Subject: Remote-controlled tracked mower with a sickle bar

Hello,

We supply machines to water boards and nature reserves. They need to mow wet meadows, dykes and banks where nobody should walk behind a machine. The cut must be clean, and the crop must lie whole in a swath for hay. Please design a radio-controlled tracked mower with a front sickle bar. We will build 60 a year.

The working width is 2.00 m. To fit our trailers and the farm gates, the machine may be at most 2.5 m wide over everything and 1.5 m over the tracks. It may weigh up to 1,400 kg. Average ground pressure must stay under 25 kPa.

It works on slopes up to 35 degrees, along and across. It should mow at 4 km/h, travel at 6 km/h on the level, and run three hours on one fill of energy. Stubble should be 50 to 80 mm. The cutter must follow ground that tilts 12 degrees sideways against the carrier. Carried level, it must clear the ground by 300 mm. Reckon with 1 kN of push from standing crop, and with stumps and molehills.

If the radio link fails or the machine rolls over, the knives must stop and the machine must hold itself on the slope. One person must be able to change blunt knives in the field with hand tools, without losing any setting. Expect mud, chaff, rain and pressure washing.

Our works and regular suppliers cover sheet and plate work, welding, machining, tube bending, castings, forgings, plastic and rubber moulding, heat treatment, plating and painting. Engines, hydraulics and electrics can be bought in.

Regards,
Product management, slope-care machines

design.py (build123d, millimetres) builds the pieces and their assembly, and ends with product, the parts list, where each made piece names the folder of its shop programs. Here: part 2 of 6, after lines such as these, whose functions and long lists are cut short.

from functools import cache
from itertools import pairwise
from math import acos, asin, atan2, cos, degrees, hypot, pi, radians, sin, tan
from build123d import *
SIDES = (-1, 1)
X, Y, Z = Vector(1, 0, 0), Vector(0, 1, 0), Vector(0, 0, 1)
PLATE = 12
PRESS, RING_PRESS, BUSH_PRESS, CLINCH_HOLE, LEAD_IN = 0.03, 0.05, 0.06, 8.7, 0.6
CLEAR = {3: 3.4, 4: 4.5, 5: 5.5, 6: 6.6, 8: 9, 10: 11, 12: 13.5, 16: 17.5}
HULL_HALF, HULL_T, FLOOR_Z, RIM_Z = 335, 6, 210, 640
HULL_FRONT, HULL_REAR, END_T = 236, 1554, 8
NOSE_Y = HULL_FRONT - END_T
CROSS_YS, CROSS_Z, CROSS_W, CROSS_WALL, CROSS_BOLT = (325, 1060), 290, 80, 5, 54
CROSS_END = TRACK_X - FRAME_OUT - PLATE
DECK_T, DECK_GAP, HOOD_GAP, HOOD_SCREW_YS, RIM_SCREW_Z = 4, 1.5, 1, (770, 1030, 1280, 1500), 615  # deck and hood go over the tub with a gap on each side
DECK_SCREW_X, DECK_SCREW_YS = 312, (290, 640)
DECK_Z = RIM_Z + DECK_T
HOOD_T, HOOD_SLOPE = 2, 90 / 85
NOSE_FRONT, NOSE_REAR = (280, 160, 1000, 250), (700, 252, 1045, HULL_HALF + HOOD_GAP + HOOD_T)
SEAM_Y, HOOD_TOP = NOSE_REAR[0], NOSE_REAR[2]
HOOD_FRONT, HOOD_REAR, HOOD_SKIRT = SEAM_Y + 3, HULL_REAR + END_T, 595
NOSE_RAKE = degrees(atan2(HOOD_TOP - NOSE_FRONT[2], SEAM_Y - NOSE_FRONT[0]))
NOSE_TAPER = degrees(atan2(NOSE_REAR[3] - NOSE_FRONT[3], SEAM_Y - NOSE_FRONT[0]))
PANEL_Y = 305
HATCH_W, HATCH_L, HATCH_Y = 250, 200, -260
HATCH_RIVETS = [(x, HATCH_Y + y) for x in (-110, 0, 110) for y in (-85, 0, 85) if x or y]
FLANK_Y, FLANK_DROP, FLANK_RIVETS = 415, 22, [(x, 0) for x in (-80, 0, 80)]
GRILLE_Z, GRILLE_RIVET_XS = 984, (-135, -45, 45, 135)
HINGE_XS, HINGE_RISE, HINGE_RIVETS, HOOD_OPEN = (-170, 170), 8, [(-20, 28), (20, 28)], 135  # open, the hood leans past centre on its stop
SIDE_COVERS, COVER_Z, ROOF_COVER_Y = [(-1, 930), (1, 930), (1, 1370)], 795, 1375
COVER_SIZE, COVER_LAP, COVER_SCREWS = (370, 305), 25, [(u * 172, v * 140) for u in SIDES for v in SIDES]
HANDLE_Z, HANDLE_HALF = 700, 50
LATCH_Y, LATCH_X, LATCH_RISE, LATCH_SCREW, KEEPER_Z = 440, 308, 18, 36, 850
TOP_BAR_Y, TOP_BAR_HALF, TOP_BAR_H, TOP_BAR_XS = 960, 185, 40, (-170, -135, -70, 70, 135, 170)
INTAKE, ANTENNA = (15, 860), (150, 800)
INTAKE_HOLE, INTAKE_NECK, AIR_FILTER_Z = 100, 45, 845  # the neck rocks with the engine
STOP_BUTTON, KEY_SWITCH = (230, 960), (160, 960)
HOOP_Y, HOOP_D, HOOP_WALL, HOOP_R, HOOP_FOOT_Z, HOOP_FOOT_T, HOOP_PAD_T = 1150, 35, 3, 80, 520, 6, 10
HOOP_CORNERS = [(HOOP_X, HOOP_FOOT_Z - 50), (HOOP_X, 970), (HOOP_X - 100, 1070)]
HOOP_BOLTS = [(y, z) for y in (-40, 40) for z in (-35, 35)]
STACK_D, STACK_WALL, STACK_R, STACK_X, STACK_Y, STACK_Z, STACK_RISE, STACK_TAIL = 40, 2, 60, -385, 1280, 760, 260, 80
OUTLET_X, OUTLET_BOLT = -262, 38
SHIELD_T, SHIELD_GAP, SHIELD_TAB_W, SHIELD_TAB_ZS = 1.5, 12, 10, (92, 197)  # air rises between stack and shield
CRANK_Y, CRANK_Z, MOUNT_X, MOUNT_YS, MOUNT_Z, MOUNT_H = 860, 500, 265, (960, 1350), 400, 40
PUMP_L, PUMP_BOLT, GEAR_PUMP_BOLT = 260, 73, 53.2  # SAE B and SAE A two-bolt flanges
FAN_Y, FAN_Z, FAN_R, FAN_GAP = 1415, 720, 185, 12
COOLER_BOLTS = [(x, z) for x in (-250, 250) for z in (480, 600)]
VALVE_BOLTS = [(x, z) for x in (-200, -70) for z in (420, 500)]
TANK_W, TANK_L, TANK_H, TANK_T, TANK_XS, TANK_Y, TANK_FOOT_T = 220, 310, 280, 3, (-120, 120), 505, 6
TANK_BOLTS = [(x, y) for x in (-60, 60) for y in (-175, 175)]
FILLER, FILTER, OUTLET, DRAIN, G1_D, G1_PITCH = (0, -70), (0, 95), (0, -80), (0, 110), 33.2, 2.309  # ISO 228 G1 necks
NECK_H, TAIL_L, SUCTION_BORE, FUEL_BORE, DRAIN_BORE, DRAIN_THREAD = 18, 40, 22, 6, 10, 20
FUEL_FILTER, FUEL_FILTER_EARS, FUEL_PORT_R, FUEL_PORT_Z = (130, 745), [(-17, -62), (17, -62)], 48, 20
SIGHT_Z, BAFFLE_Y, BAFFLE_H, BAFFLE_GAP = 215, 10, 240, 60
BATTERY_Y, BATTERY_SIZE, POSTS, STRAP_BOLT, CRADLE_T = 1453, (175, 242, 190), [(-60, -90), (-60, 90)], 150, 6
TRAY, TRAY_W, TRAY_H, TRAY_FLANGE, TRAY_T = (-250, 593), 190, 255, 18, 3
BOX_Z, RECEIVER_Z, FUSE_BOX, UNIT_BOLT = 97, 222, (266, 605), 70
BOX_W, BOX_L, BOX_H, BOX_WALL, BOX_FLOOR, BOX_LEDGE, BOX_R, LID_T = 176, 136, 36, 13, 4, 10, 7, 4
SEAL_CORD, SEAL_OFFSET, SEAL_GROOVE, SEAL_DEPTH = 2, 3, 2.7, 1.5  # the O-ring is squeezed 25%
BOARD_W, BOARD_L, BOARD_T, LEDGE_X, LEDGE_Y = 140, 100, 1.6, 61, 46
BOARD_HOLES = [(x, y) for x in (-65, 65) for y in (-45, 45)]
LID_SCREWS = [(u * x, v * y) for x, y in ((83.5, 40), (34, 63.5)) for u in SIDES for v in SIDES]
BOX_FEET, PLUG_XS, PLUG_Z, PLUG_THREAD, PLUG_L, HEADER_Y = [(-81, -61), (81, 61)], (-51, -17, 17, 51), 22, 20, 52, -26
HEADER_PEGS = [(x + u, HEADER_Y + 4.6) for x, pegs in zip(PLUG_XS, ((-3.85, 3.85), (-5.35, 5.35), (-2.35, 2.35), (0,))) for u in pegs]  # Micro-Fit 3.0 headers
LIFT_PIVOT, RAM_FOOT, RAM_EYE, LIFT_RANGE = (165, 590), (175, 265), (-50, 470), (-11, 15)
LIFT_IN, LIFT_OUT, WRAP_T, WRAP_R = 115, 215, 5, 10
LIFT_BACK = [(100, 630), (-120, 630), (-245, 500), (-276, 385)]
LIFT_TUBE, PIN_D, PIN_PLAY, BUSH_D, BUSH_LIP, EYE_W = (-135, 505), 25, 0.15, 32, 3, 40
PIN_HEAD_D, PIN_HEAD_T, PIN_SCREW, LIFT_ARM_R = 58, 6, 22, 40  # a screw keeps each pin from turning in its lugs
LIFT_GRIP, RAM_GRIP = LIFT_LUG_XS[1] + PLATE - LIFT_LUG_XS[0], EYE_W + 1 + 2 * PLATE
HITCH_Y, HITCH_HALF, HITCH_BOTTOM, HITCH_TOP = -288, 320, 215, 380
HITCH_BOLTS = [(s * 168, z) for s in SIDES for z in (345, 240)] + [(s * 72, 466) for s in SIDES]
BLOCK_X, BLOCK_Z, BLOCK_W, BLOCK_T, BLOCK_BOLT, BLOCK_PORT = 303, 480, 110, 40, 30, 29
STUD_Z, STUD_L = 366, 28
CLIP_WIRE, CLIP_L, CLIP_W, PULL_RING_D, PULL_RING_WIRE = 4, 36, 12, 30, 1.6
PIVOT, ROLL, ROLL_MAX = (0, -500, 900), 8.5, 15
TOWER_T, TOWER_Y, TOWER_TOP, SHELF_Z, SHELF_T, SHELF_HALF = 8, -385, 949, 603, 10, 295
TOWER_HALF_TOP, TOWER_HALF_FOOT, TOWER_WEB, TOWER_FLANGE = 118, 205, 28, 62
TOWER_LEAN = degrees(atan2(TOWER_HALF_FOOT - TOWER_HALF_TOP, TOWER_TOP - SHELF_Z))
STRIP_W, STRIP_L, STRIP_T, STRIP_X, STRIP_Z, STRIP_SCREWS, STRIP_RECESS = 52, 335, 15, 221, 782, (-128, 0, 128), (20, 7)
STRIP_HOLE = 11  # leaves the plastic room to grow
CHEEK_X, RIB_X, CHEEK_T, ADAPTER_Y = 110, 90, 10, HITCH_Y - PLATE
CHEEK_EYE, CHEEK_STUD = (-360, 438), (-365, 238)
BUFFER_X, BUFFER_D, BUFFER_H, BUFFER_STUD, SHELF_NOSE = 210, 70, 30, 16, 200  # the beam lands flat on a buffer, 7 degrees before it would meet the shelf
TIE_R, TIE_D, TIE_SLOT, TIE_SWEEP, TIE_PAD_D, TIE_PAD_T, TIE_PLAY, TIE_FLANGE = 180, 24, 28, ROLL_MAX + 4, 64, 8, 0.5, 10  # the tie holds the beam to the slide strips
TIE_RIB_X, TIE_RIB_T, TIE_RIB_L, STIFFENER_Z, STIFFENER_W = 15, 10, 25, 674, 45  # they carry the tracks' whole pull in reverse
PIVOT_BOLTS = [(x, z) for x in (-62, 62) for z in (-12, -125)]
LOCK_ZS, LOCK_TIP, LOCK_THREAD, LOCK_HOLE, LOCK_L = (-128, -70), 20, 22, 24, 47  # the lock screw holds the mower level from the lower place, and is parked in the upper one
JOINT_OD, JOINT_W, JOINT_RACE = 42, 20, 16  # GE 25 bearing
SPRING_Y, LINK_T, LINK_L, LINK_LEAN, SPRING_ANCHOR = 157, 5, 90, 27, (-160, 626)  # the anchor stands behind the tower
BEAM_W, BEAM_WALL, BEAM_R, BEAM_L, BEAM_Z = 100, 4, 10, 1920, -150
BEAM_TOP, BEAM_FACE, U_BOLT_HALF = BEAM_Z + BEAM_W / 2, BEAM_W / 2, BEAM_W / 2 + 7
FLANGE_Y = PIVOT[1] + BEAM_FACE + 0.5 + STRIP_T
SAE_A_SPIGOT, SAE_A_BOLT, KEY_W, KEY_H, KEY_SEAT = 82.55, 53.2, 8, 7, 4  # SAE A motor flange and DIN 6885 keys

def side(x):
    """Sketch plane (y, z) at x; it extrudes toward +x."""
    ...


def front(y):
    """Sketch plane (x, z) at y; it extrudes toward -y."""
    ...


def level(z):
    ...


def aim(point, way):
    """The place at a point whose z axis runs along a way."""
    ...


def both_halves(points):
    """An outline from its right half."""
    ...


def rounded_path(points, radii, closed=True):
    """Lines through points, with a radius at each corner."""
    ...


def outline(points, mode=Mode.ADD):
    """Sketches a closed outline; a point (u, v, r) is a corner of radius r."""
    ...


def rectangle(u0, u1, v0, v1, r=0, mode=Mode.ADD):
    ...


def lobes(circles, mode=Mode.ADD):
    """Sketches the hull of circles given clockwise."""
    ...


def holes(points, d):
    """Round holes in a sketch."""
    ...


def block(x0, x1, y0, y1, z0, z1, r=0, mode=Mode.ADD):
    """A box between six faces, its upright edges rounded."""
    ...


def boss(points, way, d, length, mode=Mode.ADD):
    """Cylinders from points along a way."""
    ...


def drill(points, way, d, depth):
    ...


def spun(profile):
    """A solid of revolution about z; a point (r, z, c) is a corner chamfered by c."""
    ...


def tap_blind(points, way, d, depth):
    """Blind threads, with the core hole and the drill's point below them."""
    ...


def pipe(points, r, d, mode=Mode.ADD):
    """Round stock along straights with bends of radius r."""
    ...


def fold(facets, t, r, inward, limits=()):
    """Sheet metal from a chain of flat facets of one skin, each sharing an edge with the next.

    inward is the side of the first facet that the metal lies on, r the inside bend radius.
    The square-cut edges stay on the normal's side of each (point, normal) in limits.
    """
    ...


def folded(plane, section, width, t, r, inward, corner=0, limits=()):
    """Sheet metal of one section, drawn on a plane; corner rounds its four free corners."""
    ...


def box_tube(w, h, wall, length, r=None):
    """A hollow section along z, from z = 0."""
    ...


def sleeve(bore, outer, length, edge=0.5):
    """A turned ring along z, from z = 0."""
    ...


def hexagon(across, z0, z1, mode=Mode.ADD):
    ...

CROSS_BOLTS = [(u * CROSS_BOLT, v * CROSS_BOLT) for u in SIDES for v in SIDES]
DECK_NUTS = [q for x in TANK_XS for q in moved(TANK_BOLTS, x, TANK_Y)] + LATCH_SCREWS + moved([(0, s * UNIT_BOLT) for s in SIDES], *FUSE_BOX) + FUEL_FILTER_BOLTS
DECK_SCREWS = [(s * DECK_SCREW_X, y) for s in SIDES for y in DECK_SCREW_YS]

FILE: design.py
def make_grommet(hole, wall):
    """z = 0 is the wall's outer face."""
    r = hole / 2
    with BuildPart() as p:
        add(spun([(r - 3, -wall - 3), (r - 1, -wall - 3), (r + 0.8, -wall), (r, -wall), (r, 0), (r + 5, 0), (r + 5, 3, 1), (r - 3, 3, 1)]))
    return p.part


def make_cross_tube():
    return box_tube(CROSS_W, CROSS_W, CROSS_WALL, 2 * CROSS_END)


def make_cross_flange():
    with BuildPart() as p:
        with BuildSketch():
            RectangleRounded(144, 144, 24)
            holes(CROSS_BOLTS, CLEAR[12])
            holes([(0, 0)], 30)
        extrude(amount=PLATE)
    return p.part


def make_engine_bracket():
    """Its origin is the seat of the rubber mount; +x points to the hull's wall."""
    wall = HULL_HALF - HULL_T - MOUNT_X
    with BuildPart() as p:
        folded(front(45), [(-40, 0), (wall, 0), (wall, -62)], 90, 10, 12, -Z, corner=10)
        drill([(0, 0, 0)], -Z, 10, 10)
    return p.part


def lug(reach, low, high, radius=32):
    """A pin lug about its hole; its root, from low to high, lies at y = reach."""
    way = 1 if reach > 0 else -1
    with BuildPart() as p:
        with BuildSketch(side(0)):
            outline([(reach, low), (reach, high), (-way * radius, radius, radius * 0.8), (-way * radius, -radius, radius * 0.8), *[(way * 22, -radius, radius * 0.8)] * (low > -radius)])
            holes([(0, 0)], PIN_D)
            holes([(way * PIN_SCREW, 0)], 6)
        extrude(amount=PLATE)
    return p.part


def make_lift_lug():
    return lug(NOSE_Y - LIFT_PIVOT[0], -80, 40)


def make_ram_foot_lug():
    return lug(NOSE_Y - RAM_FOOT[0], -45, 60)


def make_deck():
    half = HULL_HALF + DECK_GAP + DECK_T
    with BuildPart() as p:
        folded(front(SEAM_Y - 2), [(-half, HOOD_SKIRT), (-half, DECK_Z + 4), (half, DECK_Z + 4), (half, HOOD_SKIRT)], SEAM_Y - 2 - NOSE_Y, DECK_T, 4, X, corner=8)
        drill([(*q, RIM_Z) for q in DECK_SCREWS], Z, CLEAR[8], 10)
        drill([(*q, RIM_Z) for q in DECK_NUTS], Z, CLINCH_HOLE, 10)
        drill([(x + u, TANK_Y + v, RIM_Z) for x in TANK_XS for u, v in (OUTLET, DRAIN)], Z, 70, 10)
    return p.part


def make_deck_lug():
    """Its origin is the deck's seat, at the screw; +x points to the hull's wall."""
    wall = HULL_HALF - HULL_T - DECK_SCREW_X
    with BuildPart() as p:
        with BuildSketch(level(-PLATE)):
            outline([(wall, -30), (wall, 30), (-18, 18, 10), (-18, -18, 10)])
            holes([(0, 0)], 8)
        extrude(amount=PLATE)
    return p.part


def make_deck_bearer():
    with BuildPart() as p:
        block(-320, 320, -3, 3, -30, 0)
    return p.part


# ---------------------------------------------------------------- Hoods

DECK_TOP = DECK_Z + 4
NOSE_ROOF = Pos(0, SEAM_Y, HOOD_TOP) * Rot(NOSE_RAKE, 0, 0)
COVERS = [aim((s * NOSE_REAR[3], y, COVER_Z), X * s) for s, y in SIDE_COVERS] + [Pos(0, ROOF_COVER_Y, HOOD_TOP) * Rot(0, 0, 90)]


def hood_section(y, half_top, top, half, bottom):
    """The outer skin from the left hem over the roof to the right hem."""
    right = [(half_top, y, top), (half, y, top - (half - half_top) * HOOD_SLOPE), (half, y, bottom)]
    return [(-x, y, z) for x, y, z in reversed(right)] + right


def nose_at(y):
    k = (y - NOSE_FRONT[0]) / (SEAM_Y - NOSE_FRONT[0])
    return [a + (b - a) * k for a, b in zip(NOSE_FRONT, NOSE_REAR)]


def hood_facets(near, far):
    return [[a, b, d, c] for (a, b), (c, d) in zip(pairwise(near), pairwise(far))]


def panel_outline(section, bottom, inset):
    """A panel that stands inside a hood of that section."""
    _, half_top, top, half = section
    corner = inset * tan(radians(22.5))
    outline(both_halves([(half_top - corner, top - inset, 4), (half - inset, top - (half - half_top) * HOOD_SLOPE - corner, 4), (half - inset, bottom)]))


def make_nose_hood():
    down = NOSE_ROOF.z_axis.direction * -1
    with BuildPart() as p:
        fold(hood_facets(hood_section(*NOSE_FRONT, DECK_TOP), hood_section(*NOSE_REAR, DECK_TOP)), HOOD_T, 3, X)
        drill([(NOSE_ROOF * Pos(q)).position for q in HATCH_RIVETS], down, 4.1, HOOD_T)
        drill([(NOSE_ROOF * Pos(x + u, -v)).position for x in HINGE_XS for u, v in HINGE_RIVETS], down, 5.2, HOOD_T)
        with BuildSketch(Plane(NOSE_ROOF * Pos(0, HATCH_Y))):
            RectangleRounded(HATCH_W - 60, HATCH_L - 60, 15)
        extrude(amount=-HOOD_T, mode=Mode.SUBTRACT)
        for s in SIDES:
            drill([(keeper_place(s) * Pos(0, y, -22)).position for y in (-14, 14)], keeper_place(s).x_axis.direction * -1, 5.2, HOOD_T)
            drill([(flank_place(s) * Pos(q)).position for q in FLANK_RIVETS], flank_place(s).z_axis.direction * -1, 4.1, HOOD_T)
    return p.part


def keeper_place(s):
    """On the nose's flank, x pointing out."""
    return Pos(s * nose_at(LATCH_Y)[3], LATCH_Y, KEEPER_Z) * Rot(0, 0, 90 - s * (90 + NOSE_TAPER))


def flank_place(s):
    """On the nose's flank, x along its crease and z pointing out."""
    near, far = (Vector(hood_section(*nose_at(y), 0)[4 if s > 0 else 1]) for y in (FLANK_Y, SEAM_Y))
    return Plane(near - Z * FLANK_DROP, x_dir=far - near, z_dir=keeper_place(s).x_axis.direction).location


def make_flank_strip():
    """It stiffens the flank above the latch, from inside."""
    with BuildPart() as p:
        with BuildSketch():
            RectangleRounded(190, 22, 5)
            holes(FLANK_RIVETS, 4.1)
        extrude(amount=HOOD_T)
    return p.part


def make_nose_panel():
    with BuildPart() as p:
        with BuildSketch(front(PANEL_Y + HOOD_T)):
            panel_outline(nose_at(PANEL_Y), DECK_TOP + 2, HOOD_T + 0.15)
            holes([(x, GRILLE_Z) for x in GRILLE_RIVET_XS], 4.2)
            holes([(s * HANDLE_HALF, HANDLE_Z) for s in SIDES], CLEAR[6])
            for x in (-90, 0, 90):
                rectangle(x - 34, x + 34, GRILLE_Z - 7, GRILLE_Z + 7, 5, Mode.SUBTRACT)
        extrude(amount=HOOD_T)
    return p.part


def make_handle():
    feet = [(s * HANDLE_HALF, 0, 0) for s in SIDES]
    with BuildPart() as p:
        pipe([(x, 0, z) for x, z in both_halves([(HANDLE_HALF, 0), (HANDLE_HALF, 42)])], 16, 14)
        drill(feet, Z, 6, 14)
    return p.part


def make_nose_grille():
    with BuildPart() as p:
        with BuildSketch(front(PANEL_Y)):
            outline(both_halves([(150, GRILLE_Z + 12, 2), (168, GRILLE_Z - 12, 2)]))
            holes([(x, GRILLE_Z) for x in GRILLE_RIVET_XS], 4.2)
            holes([(x + u, GRILLE_Z) for x in (-90, 0, 90) for u in (-26, -13, 0, 13, 26)], 8)
        extrude(amount=HOOD_T)
    return p.part


def make_roof_vent():
    with BuildPart() as p:
        with BuildSketch():
            with Locations((0, HATCH_Y)):
                RectangleRounded(HATCH_W, HATCH_L, 12)
                with GridLocations(95, 18, 2, 7):
                    SlotOverall(80, 6, mode=Mode.SUBTRACT)
            holes(HATCH_RIVETS, 4.1)
        extrude(amount=HOOD_T)
    return p.part


def make_engine_hood():
    half = NOSE_REAR[3]
    with BuildPart() as p:
        fold(hood_facets(hood_section(HOOD_FRONT, *NOSE_REAR[1:], HOOD_SKIRT), hood_section(HOOD_REAR, *NOSE_REAR[1:], HOOD_SKIRT)), HOOD_T, 3, X)
        drill([(-half, y, RIM_SCREW_Z) for y in HOOD_SCREW_YS], X, CLEAR[6], 2 * half)
        drill([(x + u, SEAM_Y + v, HOOD_TOP) for x in HINGE_XS for u, v in HINGE_RIVETS], -Z, 5.2, HOOD_T)
        drill([(x, TOP_BAR_Y + 24, HOOD_TOP) for x in TOP_BAR_XS[1:5]], -Z, 5.2, HOOD_T)
        drill([(*INTAKE, HOOD_TOP)], -Z, INTAKE_HOLE, HOOD_T)
        drill([(*ANTENNA, HOOD_TOP)], -Z, 12.5, HOOD_T)
        for cover in COVERS:
            with BuildSketch(Plane(cover)):
                RectangleRounded(*(size - 2 * COVER_LAP for size in COVER_SIZE), 20)
                with Locations(*COVER_SCREWS):
                    Circle(CLINCH_HOLE / 2)
            extrude(amount=-HOOD_T, mode=Mode.SUBTRACT)
        with BuildSketch(side(-half)):
            with Locations((STACK_Y, STACK_Z)):
                RectangleRounded(116, 76, 20)
        extrude(amount=HOOD_T, mode=Mode.SUBTRACT)
    return p.part


def make_side_cover():
    """Its narrow slots let air in and keep chaff out. Behind the four lie the air filter; dipstick and oil filter; the fan belt; oil filler and radiator cap."""
    with BuildPart() as p:
        with BuildSketch():
            RectangleRounded(*COVER_SIZE, 12)
            holes(COVER_SCREWS, CLEAR[6])
            with GridLocations(7, 126, 43, 2):
                Rectangle(4, 116, mode=Mode.SUBTRACT)
        extrude(amount=HOOD_T)
    return p.part


def make_rear_grille():
    with BuildPart() as p:
        with BuildSketch(front(HOOD_REAR)):
            panel_outline(NOSE_REAR, RIM_Z + 1, HOOD_T + 0.05)
            with Locations((0, 790)), GridLocations(175, 16, 3, 17):
                SlotOverall(160, 11, mode=Mode.SUBTRACT)
            holes([STOP_BUTTON, KEY_SWITCH], 22.5)
        extrude(amount=HOOD_T)
    return p.part


def make_top_bar():
    with BuildPart() as p:
        folded(side(-TOP_BAR_HALF), [(TOP_BAR_Y + 40, HOOD_TOP), (TOP_BAR_Y, HOOD_TOP), (TOP_BAR_Y, HOOD_TOP + TOP_BAR_H)], 2 * TOP_BAR_HALF, 3, 3, Z, corner=8)
        drill([(x, TOP_BAR_Y, HOOD_TOP + 26) for x in TOP_BAR_XS], Y, CLEAR[6], 3)
        drill([(x, TOP_BAR_Y + 24, HOOD_TOP) for x in TOP_BAR_XS[1:5]], Z, 5.2, 3)
    return p.part


def make_top_buffer():
    """A rubber strip on the top bar."""
    with BuildPart() as p:
        with BuildSketch(front(TOP_BAR_Y)):
            rectangle(-TOP_BAR_HALF, TOP_BAR_HALF, HOOD_TOP + 10, HOOD_TOP + TOP_BAR_H, 8)
            holes([(x, HOOD_TOP + 26) for x in TOP_BAR_XS], CLEAR[6])
        extrude(amount=5)
    return p.part


def make_hinge_base():
    """The fixed leaf of a torque hinge, about its pin."""
    with BuildPart() as p:
        block(-35, 35, 8, 40, -HINGE_RISE, 4 - HINGE_RISE, 3)
        for x in (-35, 15.1):
            block(x, x + 19.9, 0, 12, -HINGE_RISE + 1, 4 - HINGE_RISE)
            boss([(x, 0, 0)], X, 14, 19.9)
        boss([(-35, 0, 0)], X, 8, 70)
        drill([(u, v, 0) for u, v in HINGE_RIVETS], -Z, 5.2, HINGE_RISE)
    return p.part


def make_hinge_leaf():
    """The moving leaf; its tooth meets the base when the hood is open."""
    seat = -HINGE_RISE * cos(radians(NOSE_RAKE))
    shift = -HINGE_RISE * sin(radians(NOSE_RAKE))
    tooth = radians(HOOD_OPEN - NOSE_RAKE) - asin(4 / 12)
    with BuildPart() as p:
        block(-35, 35, -40, -9, seat, seat + 4, 3)
        block(-15, 15, -12, 0, seat + 1, seat + 4)
        boss([(-15, 0, 0)], X, 14, 30)
        with BuildSketch(side(-10)):
            outline([(0, 0), (12 * cos(tooth), 12 * sin(tooth)), (11 * cos(tooth + 0.5), 11 * sin(tooth + 0.5))])
        extrude(amount=20)
        drill([(-15, 0, 0)], X, 8.06, 30)
        drill([(u, shift - v, 0) for u, v in HINGE_RIVETS], -Z, 5.2, HINGE_RISE)
    return p.part


def make_latch_base():
    """About the latch's pin; x points out."""
    with BuildPart() as p:
        block(-12, 22, -LATCH_SCREW - 9, LATCH_SCREW + 9, -LATCH_RISE, 3 - LATCH_RISE, 4)
        for y in (-12.1, 8.1):
            block(-10, 10, y, y + 4, 3 - LATCH_RISE, 9)
        block(16, 22, -8, 8, 3 - LATCH_RISE, -6)
        boss([(0, -12, 0)], Y, 6, 24)
        drill([(0, s * LATCH_SCREW, 0) for s in SIDES], -Z, CLEAR[6], LATCH_RISE)
    return p.part


def make_latch():
    top = KEEPER_Z - DECK_TOP - LATCH_RISE - 0.4
    with BuildPart() as p:
        boss([(0, -8, 0)], Y, 20, 16)
        boss([(0, 0, 0)], Z, 12, top + 30)
        boss([(0, 0, top)], Z, 24, 12)
        boss([(0, -28, top + 32)], Y, 14, 56)
        drill([(0, -8, 0)], Y, 6.1, 16)
    return p.part


def make_keeper():
    with BuildPart() as p:
        block(0, 3, -22, 22, -32, 0)
        block(0, 34, -22, 22, -4, 0)
        block(10, 34, -12, 12, -4, 0, mode=Mode.SUBTRACT)
        block(3, 34, -12, -9, -4, 0)
        block(3, 34, 9, 12, -4, 0)
        drill([(0, y, -22) for y in (-14, 14)], X, 5.2, 3)
    return p.part


HOOP_PATH = [(x, 0, z) for x, z in both_halves(HOOP_CORNERS)]


def make_hoop():
    with BuildPart() as p:
        pipe(HOOP_PATH, HOOP_R, HOOP_D)
        pipe(HOOP_PATH, HOOP_R, HOOP_D - 2 * HOOP_WALL, Mode.SUBTRACT)
    return p.part


def hoop_plate(t, hole):
    with BuildPart() as p:
        with BuildSketch():
            RectangleRounded(116, 120, 12)
            holes(HOOP_BOLTS, hole)
        extrude(amount=t)
    return p.part


def make_hoop_cap():
    with BuildPart() as p:
        with BuildSketch():
            Circle(HOOP_D / 2 - 1)
            holes([(0, 0)], 6)  # drain
        extrude(amount=-3)
    return p.part


def make_hoop_foot():
    return hoop_plate(HOOP_FOOT_T, CLEAR[10])


def make_hoop_pad():
    return hoop_plate(HOOP_PAD_T, 10)


STACK_PATH = [(OUTLET_X - 2, 0, 0), (STACK_X, 0, 0), (STACK_X, 0, STACK_RISE), (STACK_X, 115 * sin(radians(STACK_TAIL)), STACK_RISE + 115 * cos(radians(STACK_TAIL)))]


def make_exhaust_stack():
    with BuildPart() as p:
        pipe(STACK_PATH, STACK_R, STACK_D)
        pipe(STACK_PATH, STACK_R, STACK_D - 2 * STACK_WALL, Mode.SUBTRACT)
    return p.part


def make_exhaust_flange():
    with BuildPart() as p:
        with BuildSketch(side(OUTLET_X - 8)):
            RectangleRounded(106, 62, 18)
            holes([(0, 0)], STACK_D + 0.4)
            holes([(s * OUTLET_BOLT, 0) for s in SIDES], CLEAR[8])
        extrude(amount=8)
    return p.part


def make_heat_shield():
    """About the stack's upright axis."""
    skin, columns, rows = STACK_D / 2 + SHIELD_GAP + SHIELD_T, range(-18, 22, 13), range(85, 250, 15)
    with BuildPart() as p:
        folded(level(70), [(30, -skin), (-skin, -skin), (-skin, 30)], 190, SHIELD_T, 3, Y, corner=6)
        drill([(x, -skin, z) for x in columns for z in rows], Y, 8, SHIELD_T)
        drill([(-skin, y, z) for y in columns for z in rows], X, 8, SHIELD_T)
    return p.part


def make_shield_tab():
    """A thin stand-off, about the stack's axis."""
    with BuildPart() as p:
        with BuildSketch():
            rectangle(0, STACK_D / 2 + SHIELD_GAP, -SHIELD_TAB_W / 2, SHIELD_TAB_W / 2)
            holes([(0, 0)], STACK_D)
        extrude(amount=SHIELD_T)
    return p.part


def make_pre_cleaner():
    with BuildPart() as p:
        with BuildSketch(Plane.XZ):
            with BuildLine():
                Polyline((0, 62), (0, 12), (30, 12), (30, -INTAKE_NECK), (34, -INTAKE_NECK), (34, 13), (68, 14), (70, 24), (66, 26), (70, 28), (70, 36), (66, 38), (68, 42))
                ThreePointArc((68, 42), (36, 57), (0, 62))
            make_face()
        revolve(axis=Axis.Z)
    return p.part


def make_antenna():
    with BuildPart() as p:
        add(spun([(0, -16), (6, -16), (6, 0), (11, 0), (10, 10), (5, 16), (4, 62, 2), (0, 62)]))
    return p.part


def make_stop_button():
    """z = 0 is the panel's outer face; its nut draws it onto the panel."""
    with BuildPart() as p:
        add(spun([(0, -30), (11, -30), (11, 0), (15, 0), (15, 10), (9, 10), (9, 18), (20, 20), (20, 27, 3), (0, 30)]))
    return p.part


def make_key_switch():
    with BuildPart() as p:
        add(spun([(0, -30), (11, -30), (11, 0), (15, 0), (15, 6, 1), (10, 6), (10, 14), (0, 14)]))
        block(-11, 11, -1.5, 1.5, 14, 30)
    return p.part


# ---------------------------------------------------------------- Engine, hydraulics and electrics

ENGINE_AT = Pos(0, CRANK_Y, CRANK_Z)
ENGINE_FEET = [(s * MOUNT_X, y) for s in SIDES for y in MOUNT_YS]


def make_engine():
    """Three-cylinder diesel, about the centre of its pump flange."""
    seat = MOUNT_Z + MOUNT_H - CRANK_Z
    with BuildPart() as p:
        boss([(0, 0, 0)], Y, 230, 25)
        boss([(0, 25, 0)], Y, 340, 65)
        block(-120, 120, 85, 500, -80, 220, 20)
        block(-100, 100, 110, 480, -155, -80, 30)
        block(-105, 105, 90, 490, 220, 330, 15)
        block(-75, 75, 105, 475, 330, 390, 35)
        boss([(0, 400, 390)], Z, 45, 20)  # oil filler
        block(80, 92, 150, 430, 330, 345)  # glow plugs' rail
        for y in MOUNT_YS:
            block(-MOUNT_X - 30, MOUNT_X + 30, y - CRANK_Y - 30, y - CRANK_Y + 30, seat, seat + PLATE, 12)
        block(105, 150, 130, 450, 250, 310, 15)  # inlet manifold
        block(-140, -105, 150, 450, 235, 285, 12)  # exhaust manifold
        block(120, 185, 230, 380, 40, 170, 10)  # injection pump
        boss([(152, 380, 75)], Y, 36, 60)  # fuel solenoid
        block(125, 185, 250, 330, 170, 215, 8)  # throttle actuator
        boss([(124, 215, 120)], Z, 12, 110)  # dipstick
        boss([(-160, 90, 60)], Y, 90, 190)  # starter
        boss([(165, 400, 190)], Y, 125, 115)  # alternator
        boss([(120, 150, 180)], X, 80, 85)  # oil filter
        boss([(0, 500, 0)], Y, 140, 35)
        boss([(0, 490, FAN_Z - CRANK_Z)], Y, 90, FAN_Y - CRANK_Y - 490)
        drill([(x, y - CRANK_Y, seat) for x, y in ENGINE_FEET], Z, CLEAR[10], PLATE)
        drill([(0, 0, 0)], Y, 101.6, 12)
        drill([(s * PUMP_BOLT, 0, 0) for s in SIDES], Y, 12, 25)
    return p.part


def make_fan():
    with BuildPart() as p:
        Cylinder(55, 30, align=(Align.CENTER, Align.CENTER, Align.MIN))
        with BuildSketch(Plane((0, 0, 15), x_dir=X, z_dir=(0, sin(radians(20)), cos(radians(20)))), mode=Mode.PRIVATE) as blade:
            outline([(45, -18), (FAN_R, -42, 15), (FAN_R, 42, 15), (45, 18)])
        add([Rot(0, 0, 360 * k / 7) * Solid.extrude(blade.sketch.face(), Z * 3) for k in range(7)])
    return p.part


def make_air_filter():
    x, y, z = INTAKE[0], INTAKE[1] - CRANK_Y, AIR_FILTER_Z - CRANK_Z
    with BuildPart() as p:
        boss([(-150, y, z)], X, 140, 320)
        boss([(x, y, z)], Z, 60, HOOD_TOP + 12 - AIR_FILTER_Z)
        block(-40, 40, 40, 60, 170, z)
        pipe([(150, y, z), (230, y, z), (230, 180, 280), (150, 180, 280)], 35, 45)
    return p.part


def make_muffler():
    y, z = STACK_Y - CRANK_Y, STACK_Z - CRANK_Z
    with BuildPart() as p:
        boss([(-200, 130, z)], Y, 105, 350)
        boss([(-140, 300, z)], -X, 44, 30)
        block(OUTLET_X, OUTLET_X + 20, y - 53, y + 53, z - 30, z + 30)
        drill([(OUTLET_X, y, z)], X, STACK_D - 2 * STACK_WALL, 40)
        drill([(OUTLET_X, y + s * OUTLET_BOLT, z) for s in SIDES], X, 8, 18)
    return p.part


def make_engine_mount():
    with BuildPart() as p:
        add(spun([(0, -12), (5, -12), (5, 0), (30, 0), (30, 3), (27, MOUNT_H / 2), (30, MOUNT_H - 3), (30, MOUNT_H), (5, MOUNT_H), (5, MOUNT_H - 17), (0, MOUNT_H - 17)]))
    return p.part


def pump_flange(bolt, spigot):
    with BuildSketch(front(0), mode=Mode.PRIVATE) as ears:
        lobes([(-bolt, 0, 16), (0, 0, spigot / 2 + 10), (bolt, 0, 16), (0, 0, spigot / 2 + 10)])
        holes([(s * bolt, 0) for s in SIDES], CLEAR[12])
    extrude(ears.sketch, amount=15)
    boss([(0, 0, 0)], Y, spigot - 0.1, 6)


def make_travel_pump():
    """Tandem axial piston pump with proportional controls; y = 0 is its flange."""
    with BuildPart() as p:
        pump_flange(PUMP_BOLT, 101.6)
        boss([(0, -15, 0)], -Y, 110, 45)
        block(-63, 63, -PUMP_L, -60, -75, 70, 10)
        for y in (-110, -210):
            block(-35, 35, y - 30, y + 30, 70, 110, 5)
            boss([(-85, y, 92)], X, 36, 170)
        block(-85, -40, -192, -128, 70, 100)  # plug of the coils
        drill([(0, -PUMP_L, 0)], Y, SAE_A_SPIGOT, 8)
        drill([(s * GEAR_PUMP_BOLT, -PUMP_L, 0) for s in SIDES], Y, 12, 25)
    return p.part


def make_gear_pump():
    with BuildPart() as p:
        pump_flange(GEAR_PUMP_BOLT, SAE_A_SPIGOT)
        with BuildSketch(front(-15)):
            RectangleRounded(76, 105, 25)
        extrude(amount=125)
    return p.part


def make_cooler():
    """Water and oil cooler; y = 0 is its rear face. The fan turns in the ring of its cowl, and its rim shuts the gap to the grille."""
    ring = FAN_Y + 9 - HULL_REAR
    with BuildPart() as p:
        block(-275, 275, -80, 0, 450, RIM_Z, 8)
        block(-275, 275, -80, -6, RIM_Z, 940, 8)
        block(-265, 265, -6, 5.5, RIM_Z + 2, 940)
        block(-258, 258, -6, 5.5, RIM_Z + 9, 933, mode=Mode.SUBTRACT)
        block(-232, 232, -104, -80, 455, 935)
        block(-229, 229, -101, -80, 458, 932, mode=Mode.SUBTRACT)
        boss([(0, ring, FAN_Z)], Y, 2 * (FAN_R + FAN_GAP) + 6, -102 - ring)
        drill([(0, ring, FAN_Z)], Y, 2 * (FAN_R + FAN_GAP), -90 - ring)
        boss([(0, -43, 940)], Z, 45, 25)  # radiator cap
        drill([(x, 0, z) for x, z in COOLER_BOLTS], -Y, 8, 20)
    return p.part


def make_valve_bank():
    """Lift, tool and brake valves; y = 0 is its mounting face."""
    with BuildPart() as p:
        block(-220, -50, 0, 90, 400, 520, 5)
        boss([(x, 45, 520) for x in (-190, -135, -80)], Z, 40, 65)
        boss([(x, 45, 400) for x in (-190, -135, -80)], -Z, 40, 55)
        block(-212, -58, 55, 75, 352, 378)  # plug of the coils
        drill([(x, 0, z) for x, z in VALVE_BOLTS], Y, 8, 20)
    return p.part


def make_tank_shell():
    """Floor and rear wall."""
    half = TANK_L / 2
    with BuildPart() as p:
        folded(side(TANK_T - TANK_W / 2), [(TANK_T - half, 0), (half, 0), (half, TANK_H - TANK_T)], TANK_W - 2 * TANK_T, TANK_T, 3, Z)
        drill([(*q, 0) for q in (OUTLET, DRAIN)], Z, 44, TANK_T)
    return p.part


def make_tank_cover():
    """Top and front wall."""
    half = TANK_L / 2
    with BuildPart() as p:
        folded(side(TANK_T - TANK_W / 2), [(half, TANK_H), (-half, TANK_H), (-half, 0)], TANK_W - 2 * TANK_T, TANK_T, 3, -Z)
        drill([(*q, TANK_H) for q in (FILLER, FILTER)], -Z, 44, TANK_T)
        drill([(0, -half, SIGHT_Z)], Y, 44, TANK_T)
    return p.part


def make_tank_side():
    with BuildPart() as p:
        with BuildSketch(side(0)):
            outline([(-TANK_L / 2, 0), (TANK_L / 2, 0, 6), (TANK_L / 2, TANK_H), (-TANK_L / 2, TANK_H, 6)])
        extrude(amount=TANK_T)
    return p.part


def make_tank_baffle():
    """It stands between the return and the outlet; the oil goes round its free edge."""
    half = TANK_W / 2 - TANK_T
    with BuildPart() as p:
        with BuildSketch(front(BAFFLE_Y)):
            outline([(-half, TANK_T), (half - BAFFLE_GAP, TANK_T), (half - BAFFLE_GAP, BAFFLE_H, 15), (-half, BAFFLE_H)])
        extrude(amount=TANK_T)
    return p.part


def make_tank_foot():
    with BuildPart() as p:
        with BuildSketch(level(-TANK_FOOT_T)):
            RectangleRounded(36, TANK_L + 76, 8)
            holes([(0, y) for _, y in TANK_BOLTS[:2]], CLEAR[6])
        extrude(amount=TANK_FOOT_T)
    return p.part


def make_tank_neck():
    """Weld-in neck with a G1 thread."""
    with BuildPart() as p:
        add(spun([(G1_D / 2, -TANK_T), (21.8, -TANK_T), (21.8, 0), (25, 0), (25, NECK_H, 1), (G1_D / 2, NECK_H)]))
    return p.part


def make_tank_plug(d, height, dip):
    """A filler cap, filter, sender or sight glass that screws into a neck."""
    with BuildPart() as p:
        add(spun([(0, -dip), (12, -dip), (12, -15), (G1_D / 2, -15), (G1_D / 2, 0), (d / 2, 0), (d / 2, height, 4), (0, height)]))
    return p.part


def make_hose_tail(bore, standpipe=0):
    """It screws into a neck under a tank. The gauze over a standpipe's mouth is left out."""
    reach = NECK_H + TANK_T + standpipe if standpipe else 15
    with BuildPart() as p:
        hexagon(41, 0, 10)
        boss([(0, 0, 0)], -Z, G1_D, 15)
        boss([(0, 0, -reach)], Z, bore + 3, reach + TAIL_L)
        drill([(0, 0, -reach)], Z, bore, reach + TAIL_L)
    return p.part


def make_drain_valve():
    """It screws into the hull's floor from inside, and is opened from below with a key."""
    with BuildPart() as p:
        hexagon(27, 0, 14)
        boss([(0, 0, 0)], -Z, DRAIN_THREAD, HULL_T + 2)
        boss([(0, 0, 0)], Z, DRAIN_BORE + 3, TAIL_L)
        hexagon(8, -HULL_T - 2, 0, Mode.SUBTRACT)
    return p.part

def make_fuel_filter():
    """z = 0 is its foot on the deck; its bowl hangs behind the deck's edge."""
    with BuildPart() as p:
        add(spun([(0, -125), (8, -125), (8, -110), (36, -110, 10), (36, -10), (38, -10), (38, 40, 4), (0, 40)]))
        block(-27, 27, -74, -20, 0, 6, 6)
        for way in (X, Y):
            boss([(0, 0, FUEL_PORT_Z)], way, 16, FUEL_PORT_R)
        drill([(*q, 0) for q in FUEL_FILTER_EARS], Z, CLEAR[6], 6)
    return p.part


def make_battery():
    w, l, h = BATTERY_SIZE
    with BuildPart() as p:
        block(-w / 2, w / 2, -l / 2, l / 2, 0, h - 15, 6)
        boss([(*q, h - 15) for q in POSTS], Z, 18, 15)
    return p.part


def make_main_fuse():
    """An insulated clamp with a fuse, about the foot of the plus post."""
    with BuildPart() as p:
        block(-16, 16, -45, 16, 0, 24, 5)
        drill([(0, 0, 0)], Z, 18, 16)
    return p.part


def hat_section(half, height, foot, t):
    return [(-foot, 0), (-half, 0), (-half, height - t), (half, height - t), (half, 0), (foot, 0)]


def make_battery_cradle():
    w, l, _ = BATTERY_SIZE
    with BuildPart() as p:
        with BuildSketch():
            RectangleRounded(w + 24, 2 * STRAP_BOLT + 32, 12)
            RectangleRounded(w + 0.6, l + 0.6, 6, mode=Mode.SUBTRACT)
            holes([(0, s * STRAP_BOLT) for s in SIDES], CLEAR[6])
        extrude(amount=CRADLE_T)
    return p.part


def make_battery_strap():
    with BuildPart() as p:
        folded(side(-20), hat_section(BATTERY_SIZE[1] / 2 + 4, BATTERY_SIZE[2] - 12 - CRADLE_T, STRAP_BOLT + 16, 3), 40, 3, 3, Z, corner=6)
        drill([(0, s * STRAP_BOLT, 0) for s in SIDES], Z, CLEAR[6], 3)
    return p.part


def make_tray():
    """An upright channel beside the oil tank, under the nose hood; x = 0 carries the controller and the receiver."""
    half = TRAY_W / 2
    with BuildPart() as p:
        folded(level(0), [(TRAY_FLANGE, -half), (0, -half), (0, half), (TRAY_FLANGE, half)], TRAY_H, TRAY_T, 3, Y)
        drill([(0, s * UNIT_BOLT, RECEIVER_Z) for s in SIDES], X, CLINCH_HOLE, TRAY_T)
        drill([(0, -v, BOX_Z - u) for u, v in BOX_FEET], X, CLINCH_HOLE, TRAY_T)
    return p.part


def make_sealed_unit(height):
    """The receiver or the fuse box, with two ears."""
    with BuildPart() as p:
        block(-UNIT_BOLT - 10, UNIT_BOLT + 10, -14, 14, 0, 4, 6)
        block(-58, 58, -30, 30, 0, height, 6)
        drill([(s * UNIT_BOLT, 0, 0) for s in SIDES], Z, CLEAR[6], 4)
    return p.part


def seal_line(offset):
    """Width, length and corner radius of a line that stands off the box's hollow."""
    return BOX_W + 2 * (offset - BOX_WALL), BOX_L + 2 * (offset - BOX_WALL), BOX_R + offset


def make_controller_box():
    x, y = BOX_W / 2 - BOX_WALL, BOX_L / 2 - BOX_WALL
    with BuildPart() as p:
        block(-BOX_W / 2, BOX_W / 2, -BOX_L / 2, BOX_L / 2, 0, BOX_H)
        block(-x, x, -y, y, BOX_LEDGE, BOX_H, BOX_R, Mode.SUBTRACT)
        block(-LEDGE_X, LEDGE_X, -LEDGE_Y, LEDGE_Y, BOX_FLOOR, BOX_LEDGE, BOX_R, Mode.SUBTRACT)
        with BuildSketch(level(BOX_H)):
            RectangleRounded(*seal_line(SEAL_OFFSET + SEAL_GROOVE / 2))
            RectangleRounded(*seal_line(SEAL_OFFSET - SEAL_GROOVE / 2), mode=Mode.SUBTRACT)
        extrude(amount=-SEAL_DEPTH, mode=Mode.SUBTRACT)
        tap_blind([(*q, BOX_LEDGE) for q in BOARD_HOLES], -Z, 3, 5.5)
        tap_blind([(*q, BOX_H) for q in LID_SCREWS], -Z, 4, 10)
        drill([(*q, 0) for q in BOX_FEET], Z, CLEAR[6], BOX_H)
        drill([(x, -BOX_L / 2, PLUG_Z) for x in PLUG_XS], Y, PLUG_THREAD, BOX_WALL)
    return p.part


def make_controller_lid():
    with BuildPart() as p:
        with BuildSketch():
            Rectangle(BOX_W, BOX_L)
            holes(LID_SCREWS, CLEAR[4])
            holes(BOX_FEET, CLEAR[6])
        extrude(amount=LID_T)
    return p.part


def make_lid_seal():
    """The O-ring as it lies in its groove."""
    w, l, r = seal_line(SEAL_OFFSET)
    path = rounded_path([Vector(u * w / 2, v * l / 2) for u, v in ((-1, -1), (1, -1), (1, 1), (-1, 1))], [r] * 4)
    with BuildPart() as p:
        with BuildSketch(Plane(path @ 0, z_dir=path % 0)):
            Circle(SEAL_CORD / 2)
        sweep(path=path)
    return p.part


def make_controller_board():
    with BuildPart() as p:
        with BuildSketch():
            Rectangle(BOARD_W, BOARD_L)
            holes(BOARD_HOLES, 3.2)
            holes(HEADER_PEGS, 3)
        extrude(amount=BOARD_T)
    return p.part


def make_panel_socket():
    """An M23 socket; z = 0 is the wall's outer face."""
    with BuildPart() as p:
        hexagon(24, 0, 6)
        add(spun([(0, -12), (PLUG_THREAD / 2, -12), (PLUG_THREAD / 2, 0), (11.5, 0), (11.5, 20), (0, 20)]))
    return p.part


def make_loom_plug():
    with BuildPart() as p:
        add(spun([(11.5, 9), (13.5, 9, 1), (13.5, 27, 1), (11, 27), (11, 44), (7, PLUG_L), (0, PLUG_L), (0, 20), (11.5, 20)]))
    return p.part


# ---------------------------------------------------------------- Lift

HITCH_BACK = HITCH_Y + PLATE
RAM_L = hypot(RAM_EYE[0] - RAM_FOOT[0], RAM_EYE[1] - RAM_FOOT[1])
RAM_WAY = Vector(0, RAM_EYE[0] - RAM_FOOT[0], RAM_EYE[1] - RAM_FOOT[1]).normalized()


def ram_travel(lift):
    """How far the cylinder runs out when the lift turns up by so many degrees."""
    eye = Vector(0, *RAM_EYE) - Vector(0, *LIFT_PIVOT)
    return (eye.rotate(Axis.X, -lift) + Vector(0, *LIFT_PIVOT) - Vector(0, *RAM_FOOT)).length - RAM_L


RAM_RANGE = [round(ram_travel(a), 1) for a in LIFT_RANGE]
PISTON_Z, PISTON_L, GLAND_L = 100, 30, 30
RAM_PORT_ZS = (PISTON_Z + RAM_RANGE[0] + 6, PISTON_Z + PISTON_L + RAM_RANGE[1] + 12)


def make_lift_arm():
    (y, z), r = LIFT_PIVOT, LIFT_ARM_R
    with BuildPart() as p:
        with BuildSketch(side(0)):
            outline([(y + r, z + r, 34), *((*q, WRAP_R) for q in LIFT_BACK[1:3]), LIFT_BACK[3], (HITCH_BACK, 262), (-205, 262, 20), (-75, 455, 30), (10, z - r, 60), (y + r, z - r, 34)])
            holes([LIFT_PIVOT], BUSH_D)
        extrude(amount=PLATE)
        drill([(PLATE / 2, y, z + r)], -Z, 6, r)  # grease way
    return p.part


def make_lift_wrap():
    """The bent plate that closes a lift arm's back."""
    with BuildPart() as p:
        folded(side(0), LIFT_BACK, LIFT_OUT - LIFT_IN, WRAP_T, WRAP_R, Z)
    return p.part


def make_lift_tube():
    return box_tube(CROSS_W, CROSS_W, CROSS_WALL, 2 * LIFT_IN)


def make_ram_eye_lug():
    rise = LIFT_TUBE[1] - RAM_EYE[1]
    return lug(LIFT_TUBE[0] + CROSS_W / 2 - RAM_EYE[0], rise - 30, rise + 30, 30)


def make_lift_bush():
    """The groove round its seat leads the grease to two holes."""
    r, middle = (BUSH_D + BUSH_PRESS) / 2, PLATE / 2
    with BuildPart() as p:
        add(spun([(PIN_D / 2, -BUSH_LIP, 0.5), (20, -BUSH_LIP, 0.5), (20, 0), (r, 0), (r, middle - 2), (15.2, middle - 2), (15.2, middle + 2), (r, middle + 2), (r, PLATE, 0.5), (PIN_D / 2, PLATE, 0.5)]))
        drill([(-r, 0, middle)], X, 3, 2 * r)
    return p.part


def clevis_pin(grip):
    """Head at z = 0, DIN 471 groove past the grip."""
    r, groove = (PIN_D - PIN_PLAY) / 2, -grip - 0.5
    with BuildPart() as p:
        add(spun([(0, groove - 7), (r, groove - 7, 1.5), (r, groove - 1.3), (11.95, groove - 1.3), (11.95, groove), (r, groove), (r, 0), (PIN_HEAD_D / 2, 0), (PIN_HEAD_D / 2, PIN_HEAD_T, 1), (0, PIN_HEAD_T)]))
        drill([(PIN_SCREW, 0, 0)], Z, CLEAR[6], PIN_HEAD_T)
    return p.part


def make_lift_pin():
    return clevis_pin(LIFT_GRIP)


def make_ram_pin():
    return clevis_pin(RAM_GRIP)


def make_ram_barrel():
    """z runs from the foot pin to the rod's eye."""
    low, high = PISTON_Z + RAM_RANGE[0], PISTON_Z + PISTON_L + RAM_RANGE[1]
    with BuildPart() as p:
        add(spun([(0, 45), (30, 45, 4), (30, high + GLAND_L, 3), (15.05, high + GLAND_L), (15.05, high), (25.05, high), (25.05, low), (0, low)]))
        boss([(-EYE_W / 2, 0, 0)], X, 50, EYE_W)
        block(-EYE_W / 2, EYE_W / 2, -18, 18, 10, 46)
        boss([(0, 27, z) for z in RAM_PORT_ZS], Y, 22, 15)
        boss([(0, -24, 0)], -Y, 7, 12)  # grease nipple
        drill([(-EYE_W / 2, 0, 0)], X, PIN_D, EYE_W)
    return p.part


def make_ram_rod():
    with BuildPart() as p:
        add(spun([(0, PISTON_Z), (25, PISTON_Z), (25, PISTON_Z + PISTON_L), (15, PISTON_Z + PISTON_L), (15, RAM_L - 16), (0, RAM_L - 16)]))
        boss([(-EYE_W / 2, 0, RAM_L)], X, 50, EYE_W)
        boss([(0, 24, RAM_L)], Y, 7, 12)  # grease nipple
        drill([(-EYE_W / 2, 0, RAM_L)], X, PIN_D, EYE_W)
    return p.part


BLOCK_BOLTS = [(s * BLOCK_X + u * BLOCK_BOLT, BLOCK_Z) for s in SIDES for u in SIDES]


def make_hitch_plate():
    low, high = BLOCK_X - 48, BLOCK_X + 48
    with BuildPart() as p:
        with BuildSketch(front(HITCH_BACK)):
            outline(both_halves([(105, 500, 15), (105, HITCH_TOP + 5, 8), (low, HITCH_TOP + 5, 8), (low, BLOCK_Z + 45, 10), (high, BLOCK_Z + 45, 10), (high, HITCH_TOP + 15, 8),
                                 (HITCH_HALF, HITCH_TOP + 5), (HITCH_HALF, HITCH_BOTTOM, 10)]))
            holes(HITCH_BOLTS, CLEAR[16])
            holes(BLOCK_BOLTS, CLEAR[10])
        extrude(amount=PLATE)
    return p.part


def make_block_rib():
    with BuildPart() as p:
        with BuildSketch(side(-4)):
            outline([(HITCH_Y, HITCH_TOP + 4), (HITCH_Y, BLOCK_Z - BLOCK_W / 2 - 1), (HITCH_Y - 34, BLOCK_Z - BLOCK_W / 2 - 1), (HITCH_Y - 12, HITCH_TOP + 4)])
        extrude(amount=8)
    return p.part


def make_coupling_block():
    """Three flat-face couplings and a spare port; y = 0 is its back."""
    lower, upper = [(s * BLOCK_PORT, -BLOCK_T, -BLOCK_PORT) for s in SIDES], [(-BLOCK_PORT, -BLOCK_T, BLOCK_PORT)]
    with BuildPart() as p:
        with BuildSketch(front(0)):
            RectangleRounded(BLOCK_W, BLOCK_W, 16)
        extrude(amount=BLOCK_T)
        boss(lower, -Y, 42, 10)
        boss(upper, -Y, 32, 10)
        boss(lower + upper, -Y, 22, 20)
        boss([(u * 22, -BLOCK_T / 2, BLOCK_W / 2) for u in SIDES], Z, 22, 28)
        drill([(BLOCK_PORT, -BLOCK_T, BLOCK_PORT)], Y, 22, 14)
        drill([(u * BLOCK_BOLT, 0, 0) for u in SIDES], -Y, 10, 22)
    return p.part


def make_coupler():
    """The right block's fourth coupling; z = 0 is the port's face."""
    with BuildPart() as p:
        add(spun([(0, -11), (11, -11), (11, 0), (16, 0), (16, 10), (11, 10), (11, 20), (0, 20)]))
    return p.part


def make_hitch_stud():
    with BuildPart() as p:
        add(spun([(0, 0), (10, 0), (10, STUD_L, 2), (0, STUD_L)]))
        drill([(0, -10, STUD_L - 11)], Y, 4.2, 20)
    return p.part


def make_spring_clip():
    """Its straight leg runs along y through the stud; the other springs over the stud's side."""
    with BuildPart() as p:
        pipe([(0, -21, 0), (0, CLIP_L, 0), (CLIP_W, CLIP_L, 0), (CLIP_W, -7, 0), (2.5, -16.5, 0), (8, -22, 0)], 5.5, CLIP_WIRE)
    return p.part


def make_ringed_clip():
    """A pull ring hangs in its eye."""
    with BuildPart() as p:
        add(make_spring_clip())
        with Locations(aim((CLIP_W / 2, CLIP_L + (PULL_RING_D - CLIP_WIRE - PULL_RING_WIRE) / 2, 0), X)):
            Torus((PULL_RING_D - PULL_RING_WIRE) / 2, PULL_RING_WIRE / 2)
    return p.part


# ---------------------------------------------------------------- Adapter tower and pendulum


def tower_half(z):
    return TOWER_HALF_FOOT + (TOWER_HALF_TOP - TOWER_HALF_FOOT) * (z - SHELF_Z) / (TOWER_TOP - SHELF_Z)


def tower_section(z):
    half = tower_half(z)
    right = [(half, TOWER_Y, z), (half + TOWER_WEB, FLANGE_Y, z), (half + TOWER_WEB + TOWER_FLANGE, FLANGE_Y, z)]
    return [(-x, y, z) for x, y, z in reversed(right)] + right


def strip_place(s):
    return Pos(s * STRIP_X, FLANGE_Y, STRIP_Z) * Rot(0, -s * TOWER_LEAN, 0)


def make_tower():
    with BuildPart() as p:
        fold(hood_facets(tower_section(SHELF_Z), tower_section(TOWER_TOP)), TOWER_T, 10, Y, [((0, 0, SHELF_Z), Z), ((0, 0, TOWER_TOP), -Z)])
        drill([(strip_place(s) * Pos(0, 0, z)).position for s in SIDES for z in STRIP_SCREWS], Y, CLEAR[8], TOWER_T)
        drill([(x, TOWER_Y, PIVOT[2] + z) for x, z in PIVOT_BOLTS], Y, CLEAR[12], TOWER_T)
        drill([(0, TOWER_Y, PIVOT[2])], Y, 26, TOWER_T)
        drill([(0, TOWER_Y, PIVOT[2] + z) for z in LOCK_ZS], Y, LOCK_HOLE, TOWER_T)
        drill([(s * 64, TOWER_Y, 930) for s in SIDES], Y, 17, TOWER_T)
        with BuildSketch(front(TOWER_Y + TOWER_T)):
            with BuildLine(mode=Mode.PRIVATE) as swing:
                CenterArc((0, PIVOT[2]), TIE_R, -90 - TIE_SWEEP, 2 * TIE_SWEEP)
            SlotArc(swing.edge(), TIE_SLOT)
        extrude(amount=TOWER_T, mode=Mode.SUBTRACT)
    return p.part


def make_tower_cap():
    half = TOWER_HALF_TOP + TOWER_WEB + TOWER_FLANGE
    with BuildPart() as p:
        with BuildSketch(level(TOWER_TOP)):
            outline(both_halves([(half, FLANGE_Y, 3), (half, FLANGE_Y + 20, 8), (TOWER_HALF_TOP, TOWER_Y + 45, 10)]))
        extrude(amount=6)
    return p.part


def make_shelf():
    """The spring post swings past in front of its wings."""
    nose, wing = PIVOT[1] - BUFFER_D / 2 - 10, FLANGE_Y - 2.5
    with BuildPart() as p:
        with BuildSketch(level(SHELF_Z - SHELF_T)):
            outline(both_halves([(SHELF_NOSE, nose, 12), (SHELF_NOSE, wing, 8), (SHELF_HALF, wing, 2), (SHELF_HALF, -355, 12), (CHEEK_X + 25, HITCH_Y - 4, 10)]))
        extrude(amount=SHELF_T)
    return p.part


def make_tower_rib():
    back = TOWER_Y + TOWER_T
    with BuildPart() as p:
        with BuildSketch(side(0)):
            outline([(back, SHELF_Z + 12), (back + 12, SHELF_Z), (ADAPTER_Y, SHELF_Z), (back + 32, TOWER_TOP), (back + 12, TOWER_TOP), (back, TOWER_TOP - 12)])
        extrude(amount=CHEEK_T)
    return p.part


def make_tower_stiffener():
    """It backs the lower lip of the tie's slot, from rib to rib."""
    back = TOWER_Y + TOWER_T
    with BuildPart() as p:
        with BuildSketch(level(STIFFENER_Z)):
            outline(both_halves([(RIB_X, back + STIFFENER_W), (RIB_X, back + 10), (RIB_X - 10, back)]))
        extrude(amount=CHEEK_T)
    return p.part


def make_tower_cheek():
    top = SHELF_Z - SHELF_T
    with BuildPart() as p:
        with BuildSketch(side(0)):
            outline([(ADAPTER_Y, top), (-480, top), (-425, 470, 60), (-425, 205, 25), (ADAPTER_Y, 205)])
            holes([CHEEK_EYE], PIN_D)
        extrude(amount=CHEEK_T)
    return p.part


def make_cheek_boss():
    return sleeve(PIN_D, 45, 15, edge=1)


def make_tower_foot():
    with BuildPart() as p:
        with BuildSketch(level(226)):
            rectangle(-CHEEK_X, CHEEK_X, -415, ADAPTER_Y)
        extrude(amount=SHELF_T)
    return p.part


def make_adapter_plate():
    neck = CHEEK_X + CHEEK_T + 5
    with BuildPart() as p:
        with BuildSketch(front(HITCH_Y)):
            outline(both_halves([(neck - 4, SHELF_Z - SHELF_T), (neck - 4, HITCH_TOP, 6), (HITCH_HALF, HITCH_TOP, 10), (HITCH_HALF, HITCH_BOTTOM, 10)]))
            holes(HITCH_BOLTS, CLEAR[16])
            holes([(s * 215, 243) for s in SIDES], 14)
        extrude(amount=PLATE)
    return p.part


def make_slide_strip():
    with BuildPart() as p:
        with BuildSketch(front(0)):
            RectangleRounded(STRIP_W, STRIP_L, 14)
        extrude(amount=STRIP_T)
        drill([(0, -STRIP_T, z) for z in STRIP_SCREWS], Y, *STRIP_RECESS)
        drill([(0, -STRIP_T, z) for z in STRIP_SCREWS], Y, STRIP_HOLE, STRIP_T)
    return p.part


def make_buffer():
    with BuildPart() as p:
        add(spun([(0, -BUFFER_STUD), (5, -BUFFER_STUD), (5, 0), (BUFFER_D / 2, 0), (BUFFER_D / 2, BUFFER_H), (0, BUFFER_H)]))
    return p.part


BUFFERS = [Pos(PIVOT) * Rot(0, s * ROLL_MAX, 0) * Pos(s * BUFFER_X, 0, BEAM_Z - BEAM_FACE - BUFFER_H) * Rot(0, 0, 90 - s * 90) for s in SIDES]
SEAT_L = (BUFFERS[1].position.Z - SHELF_Z) / cos(radians(ROLL_MAX))


def make_buffer_seat():
    """z = 0 carries the buffer; its foot is mitred to stand on the shelf."""
    with BuildPart() as p:
        boss([(0, 0, 0)], -Z, BUFFER_D, 2 * SEAT_L)
        split(bisect_by=Plane(Pos(0, 0, -SEAT_L) * Rot(0, -ROLL_MAX, 0)))
        drill([(0, 0, 0)], -Z, 10, 2 * SEAT_L)
    return p.part


def make_spring_anchor():
    """A lug on the shelf; the spring's lower hook goes through its eye."""
    rise = SPRING_ANCHOR[1] - SHELF_Z
    with BuildPart() as p:
        with BuildSketch(front(4)):
            outline([(-20, -rise), (20, -rise), (15, 15, 12), (-15, 15, 12)])
            holes([(0, 0)], CLEAR[12])
        extrude(amount=8)
    return p.part


PIVOT_PLATE_Y = TOWER_Y - PLATE - PIVOT[1]
PIN_THREAD_Y = TOWER_Y + TOWER_T - PIVOT[1]


def make_pivot_plate():
    """About the pendulum's axis."""
    with BuildPart() as p:
        with BuildSketch(front(PIVOT_PLATE_Y + PLATE)):
            outline(both_halves([(28, 32, 12), (34, 10, 6), (80, 10, 12), (80, -147, 12)]))
            holes(PIVOT_BOLTS, CLEAR[12])
            holes([(0, z) for z in LOCK_ZS], LOCK_THREAD)
            holes([(0, 0)], 26)
        extrude(amount=PLATE)
    return p.part


def make_pivot_boss():
    with BuildPart() as p:
        add(spun([(12.5, JOINT_W / 2, 0.5), (15, JOINT_W / 2, 0.5), (15, 18), (16, 20), (16, 50), (25, 60), (25, PIVOT_PLATE_Y, 1), (12.5, PIVOT_PLATE_Y)]))
    return p.part


PIN_TAIL_Y = PIN_THREAD_Y + 32
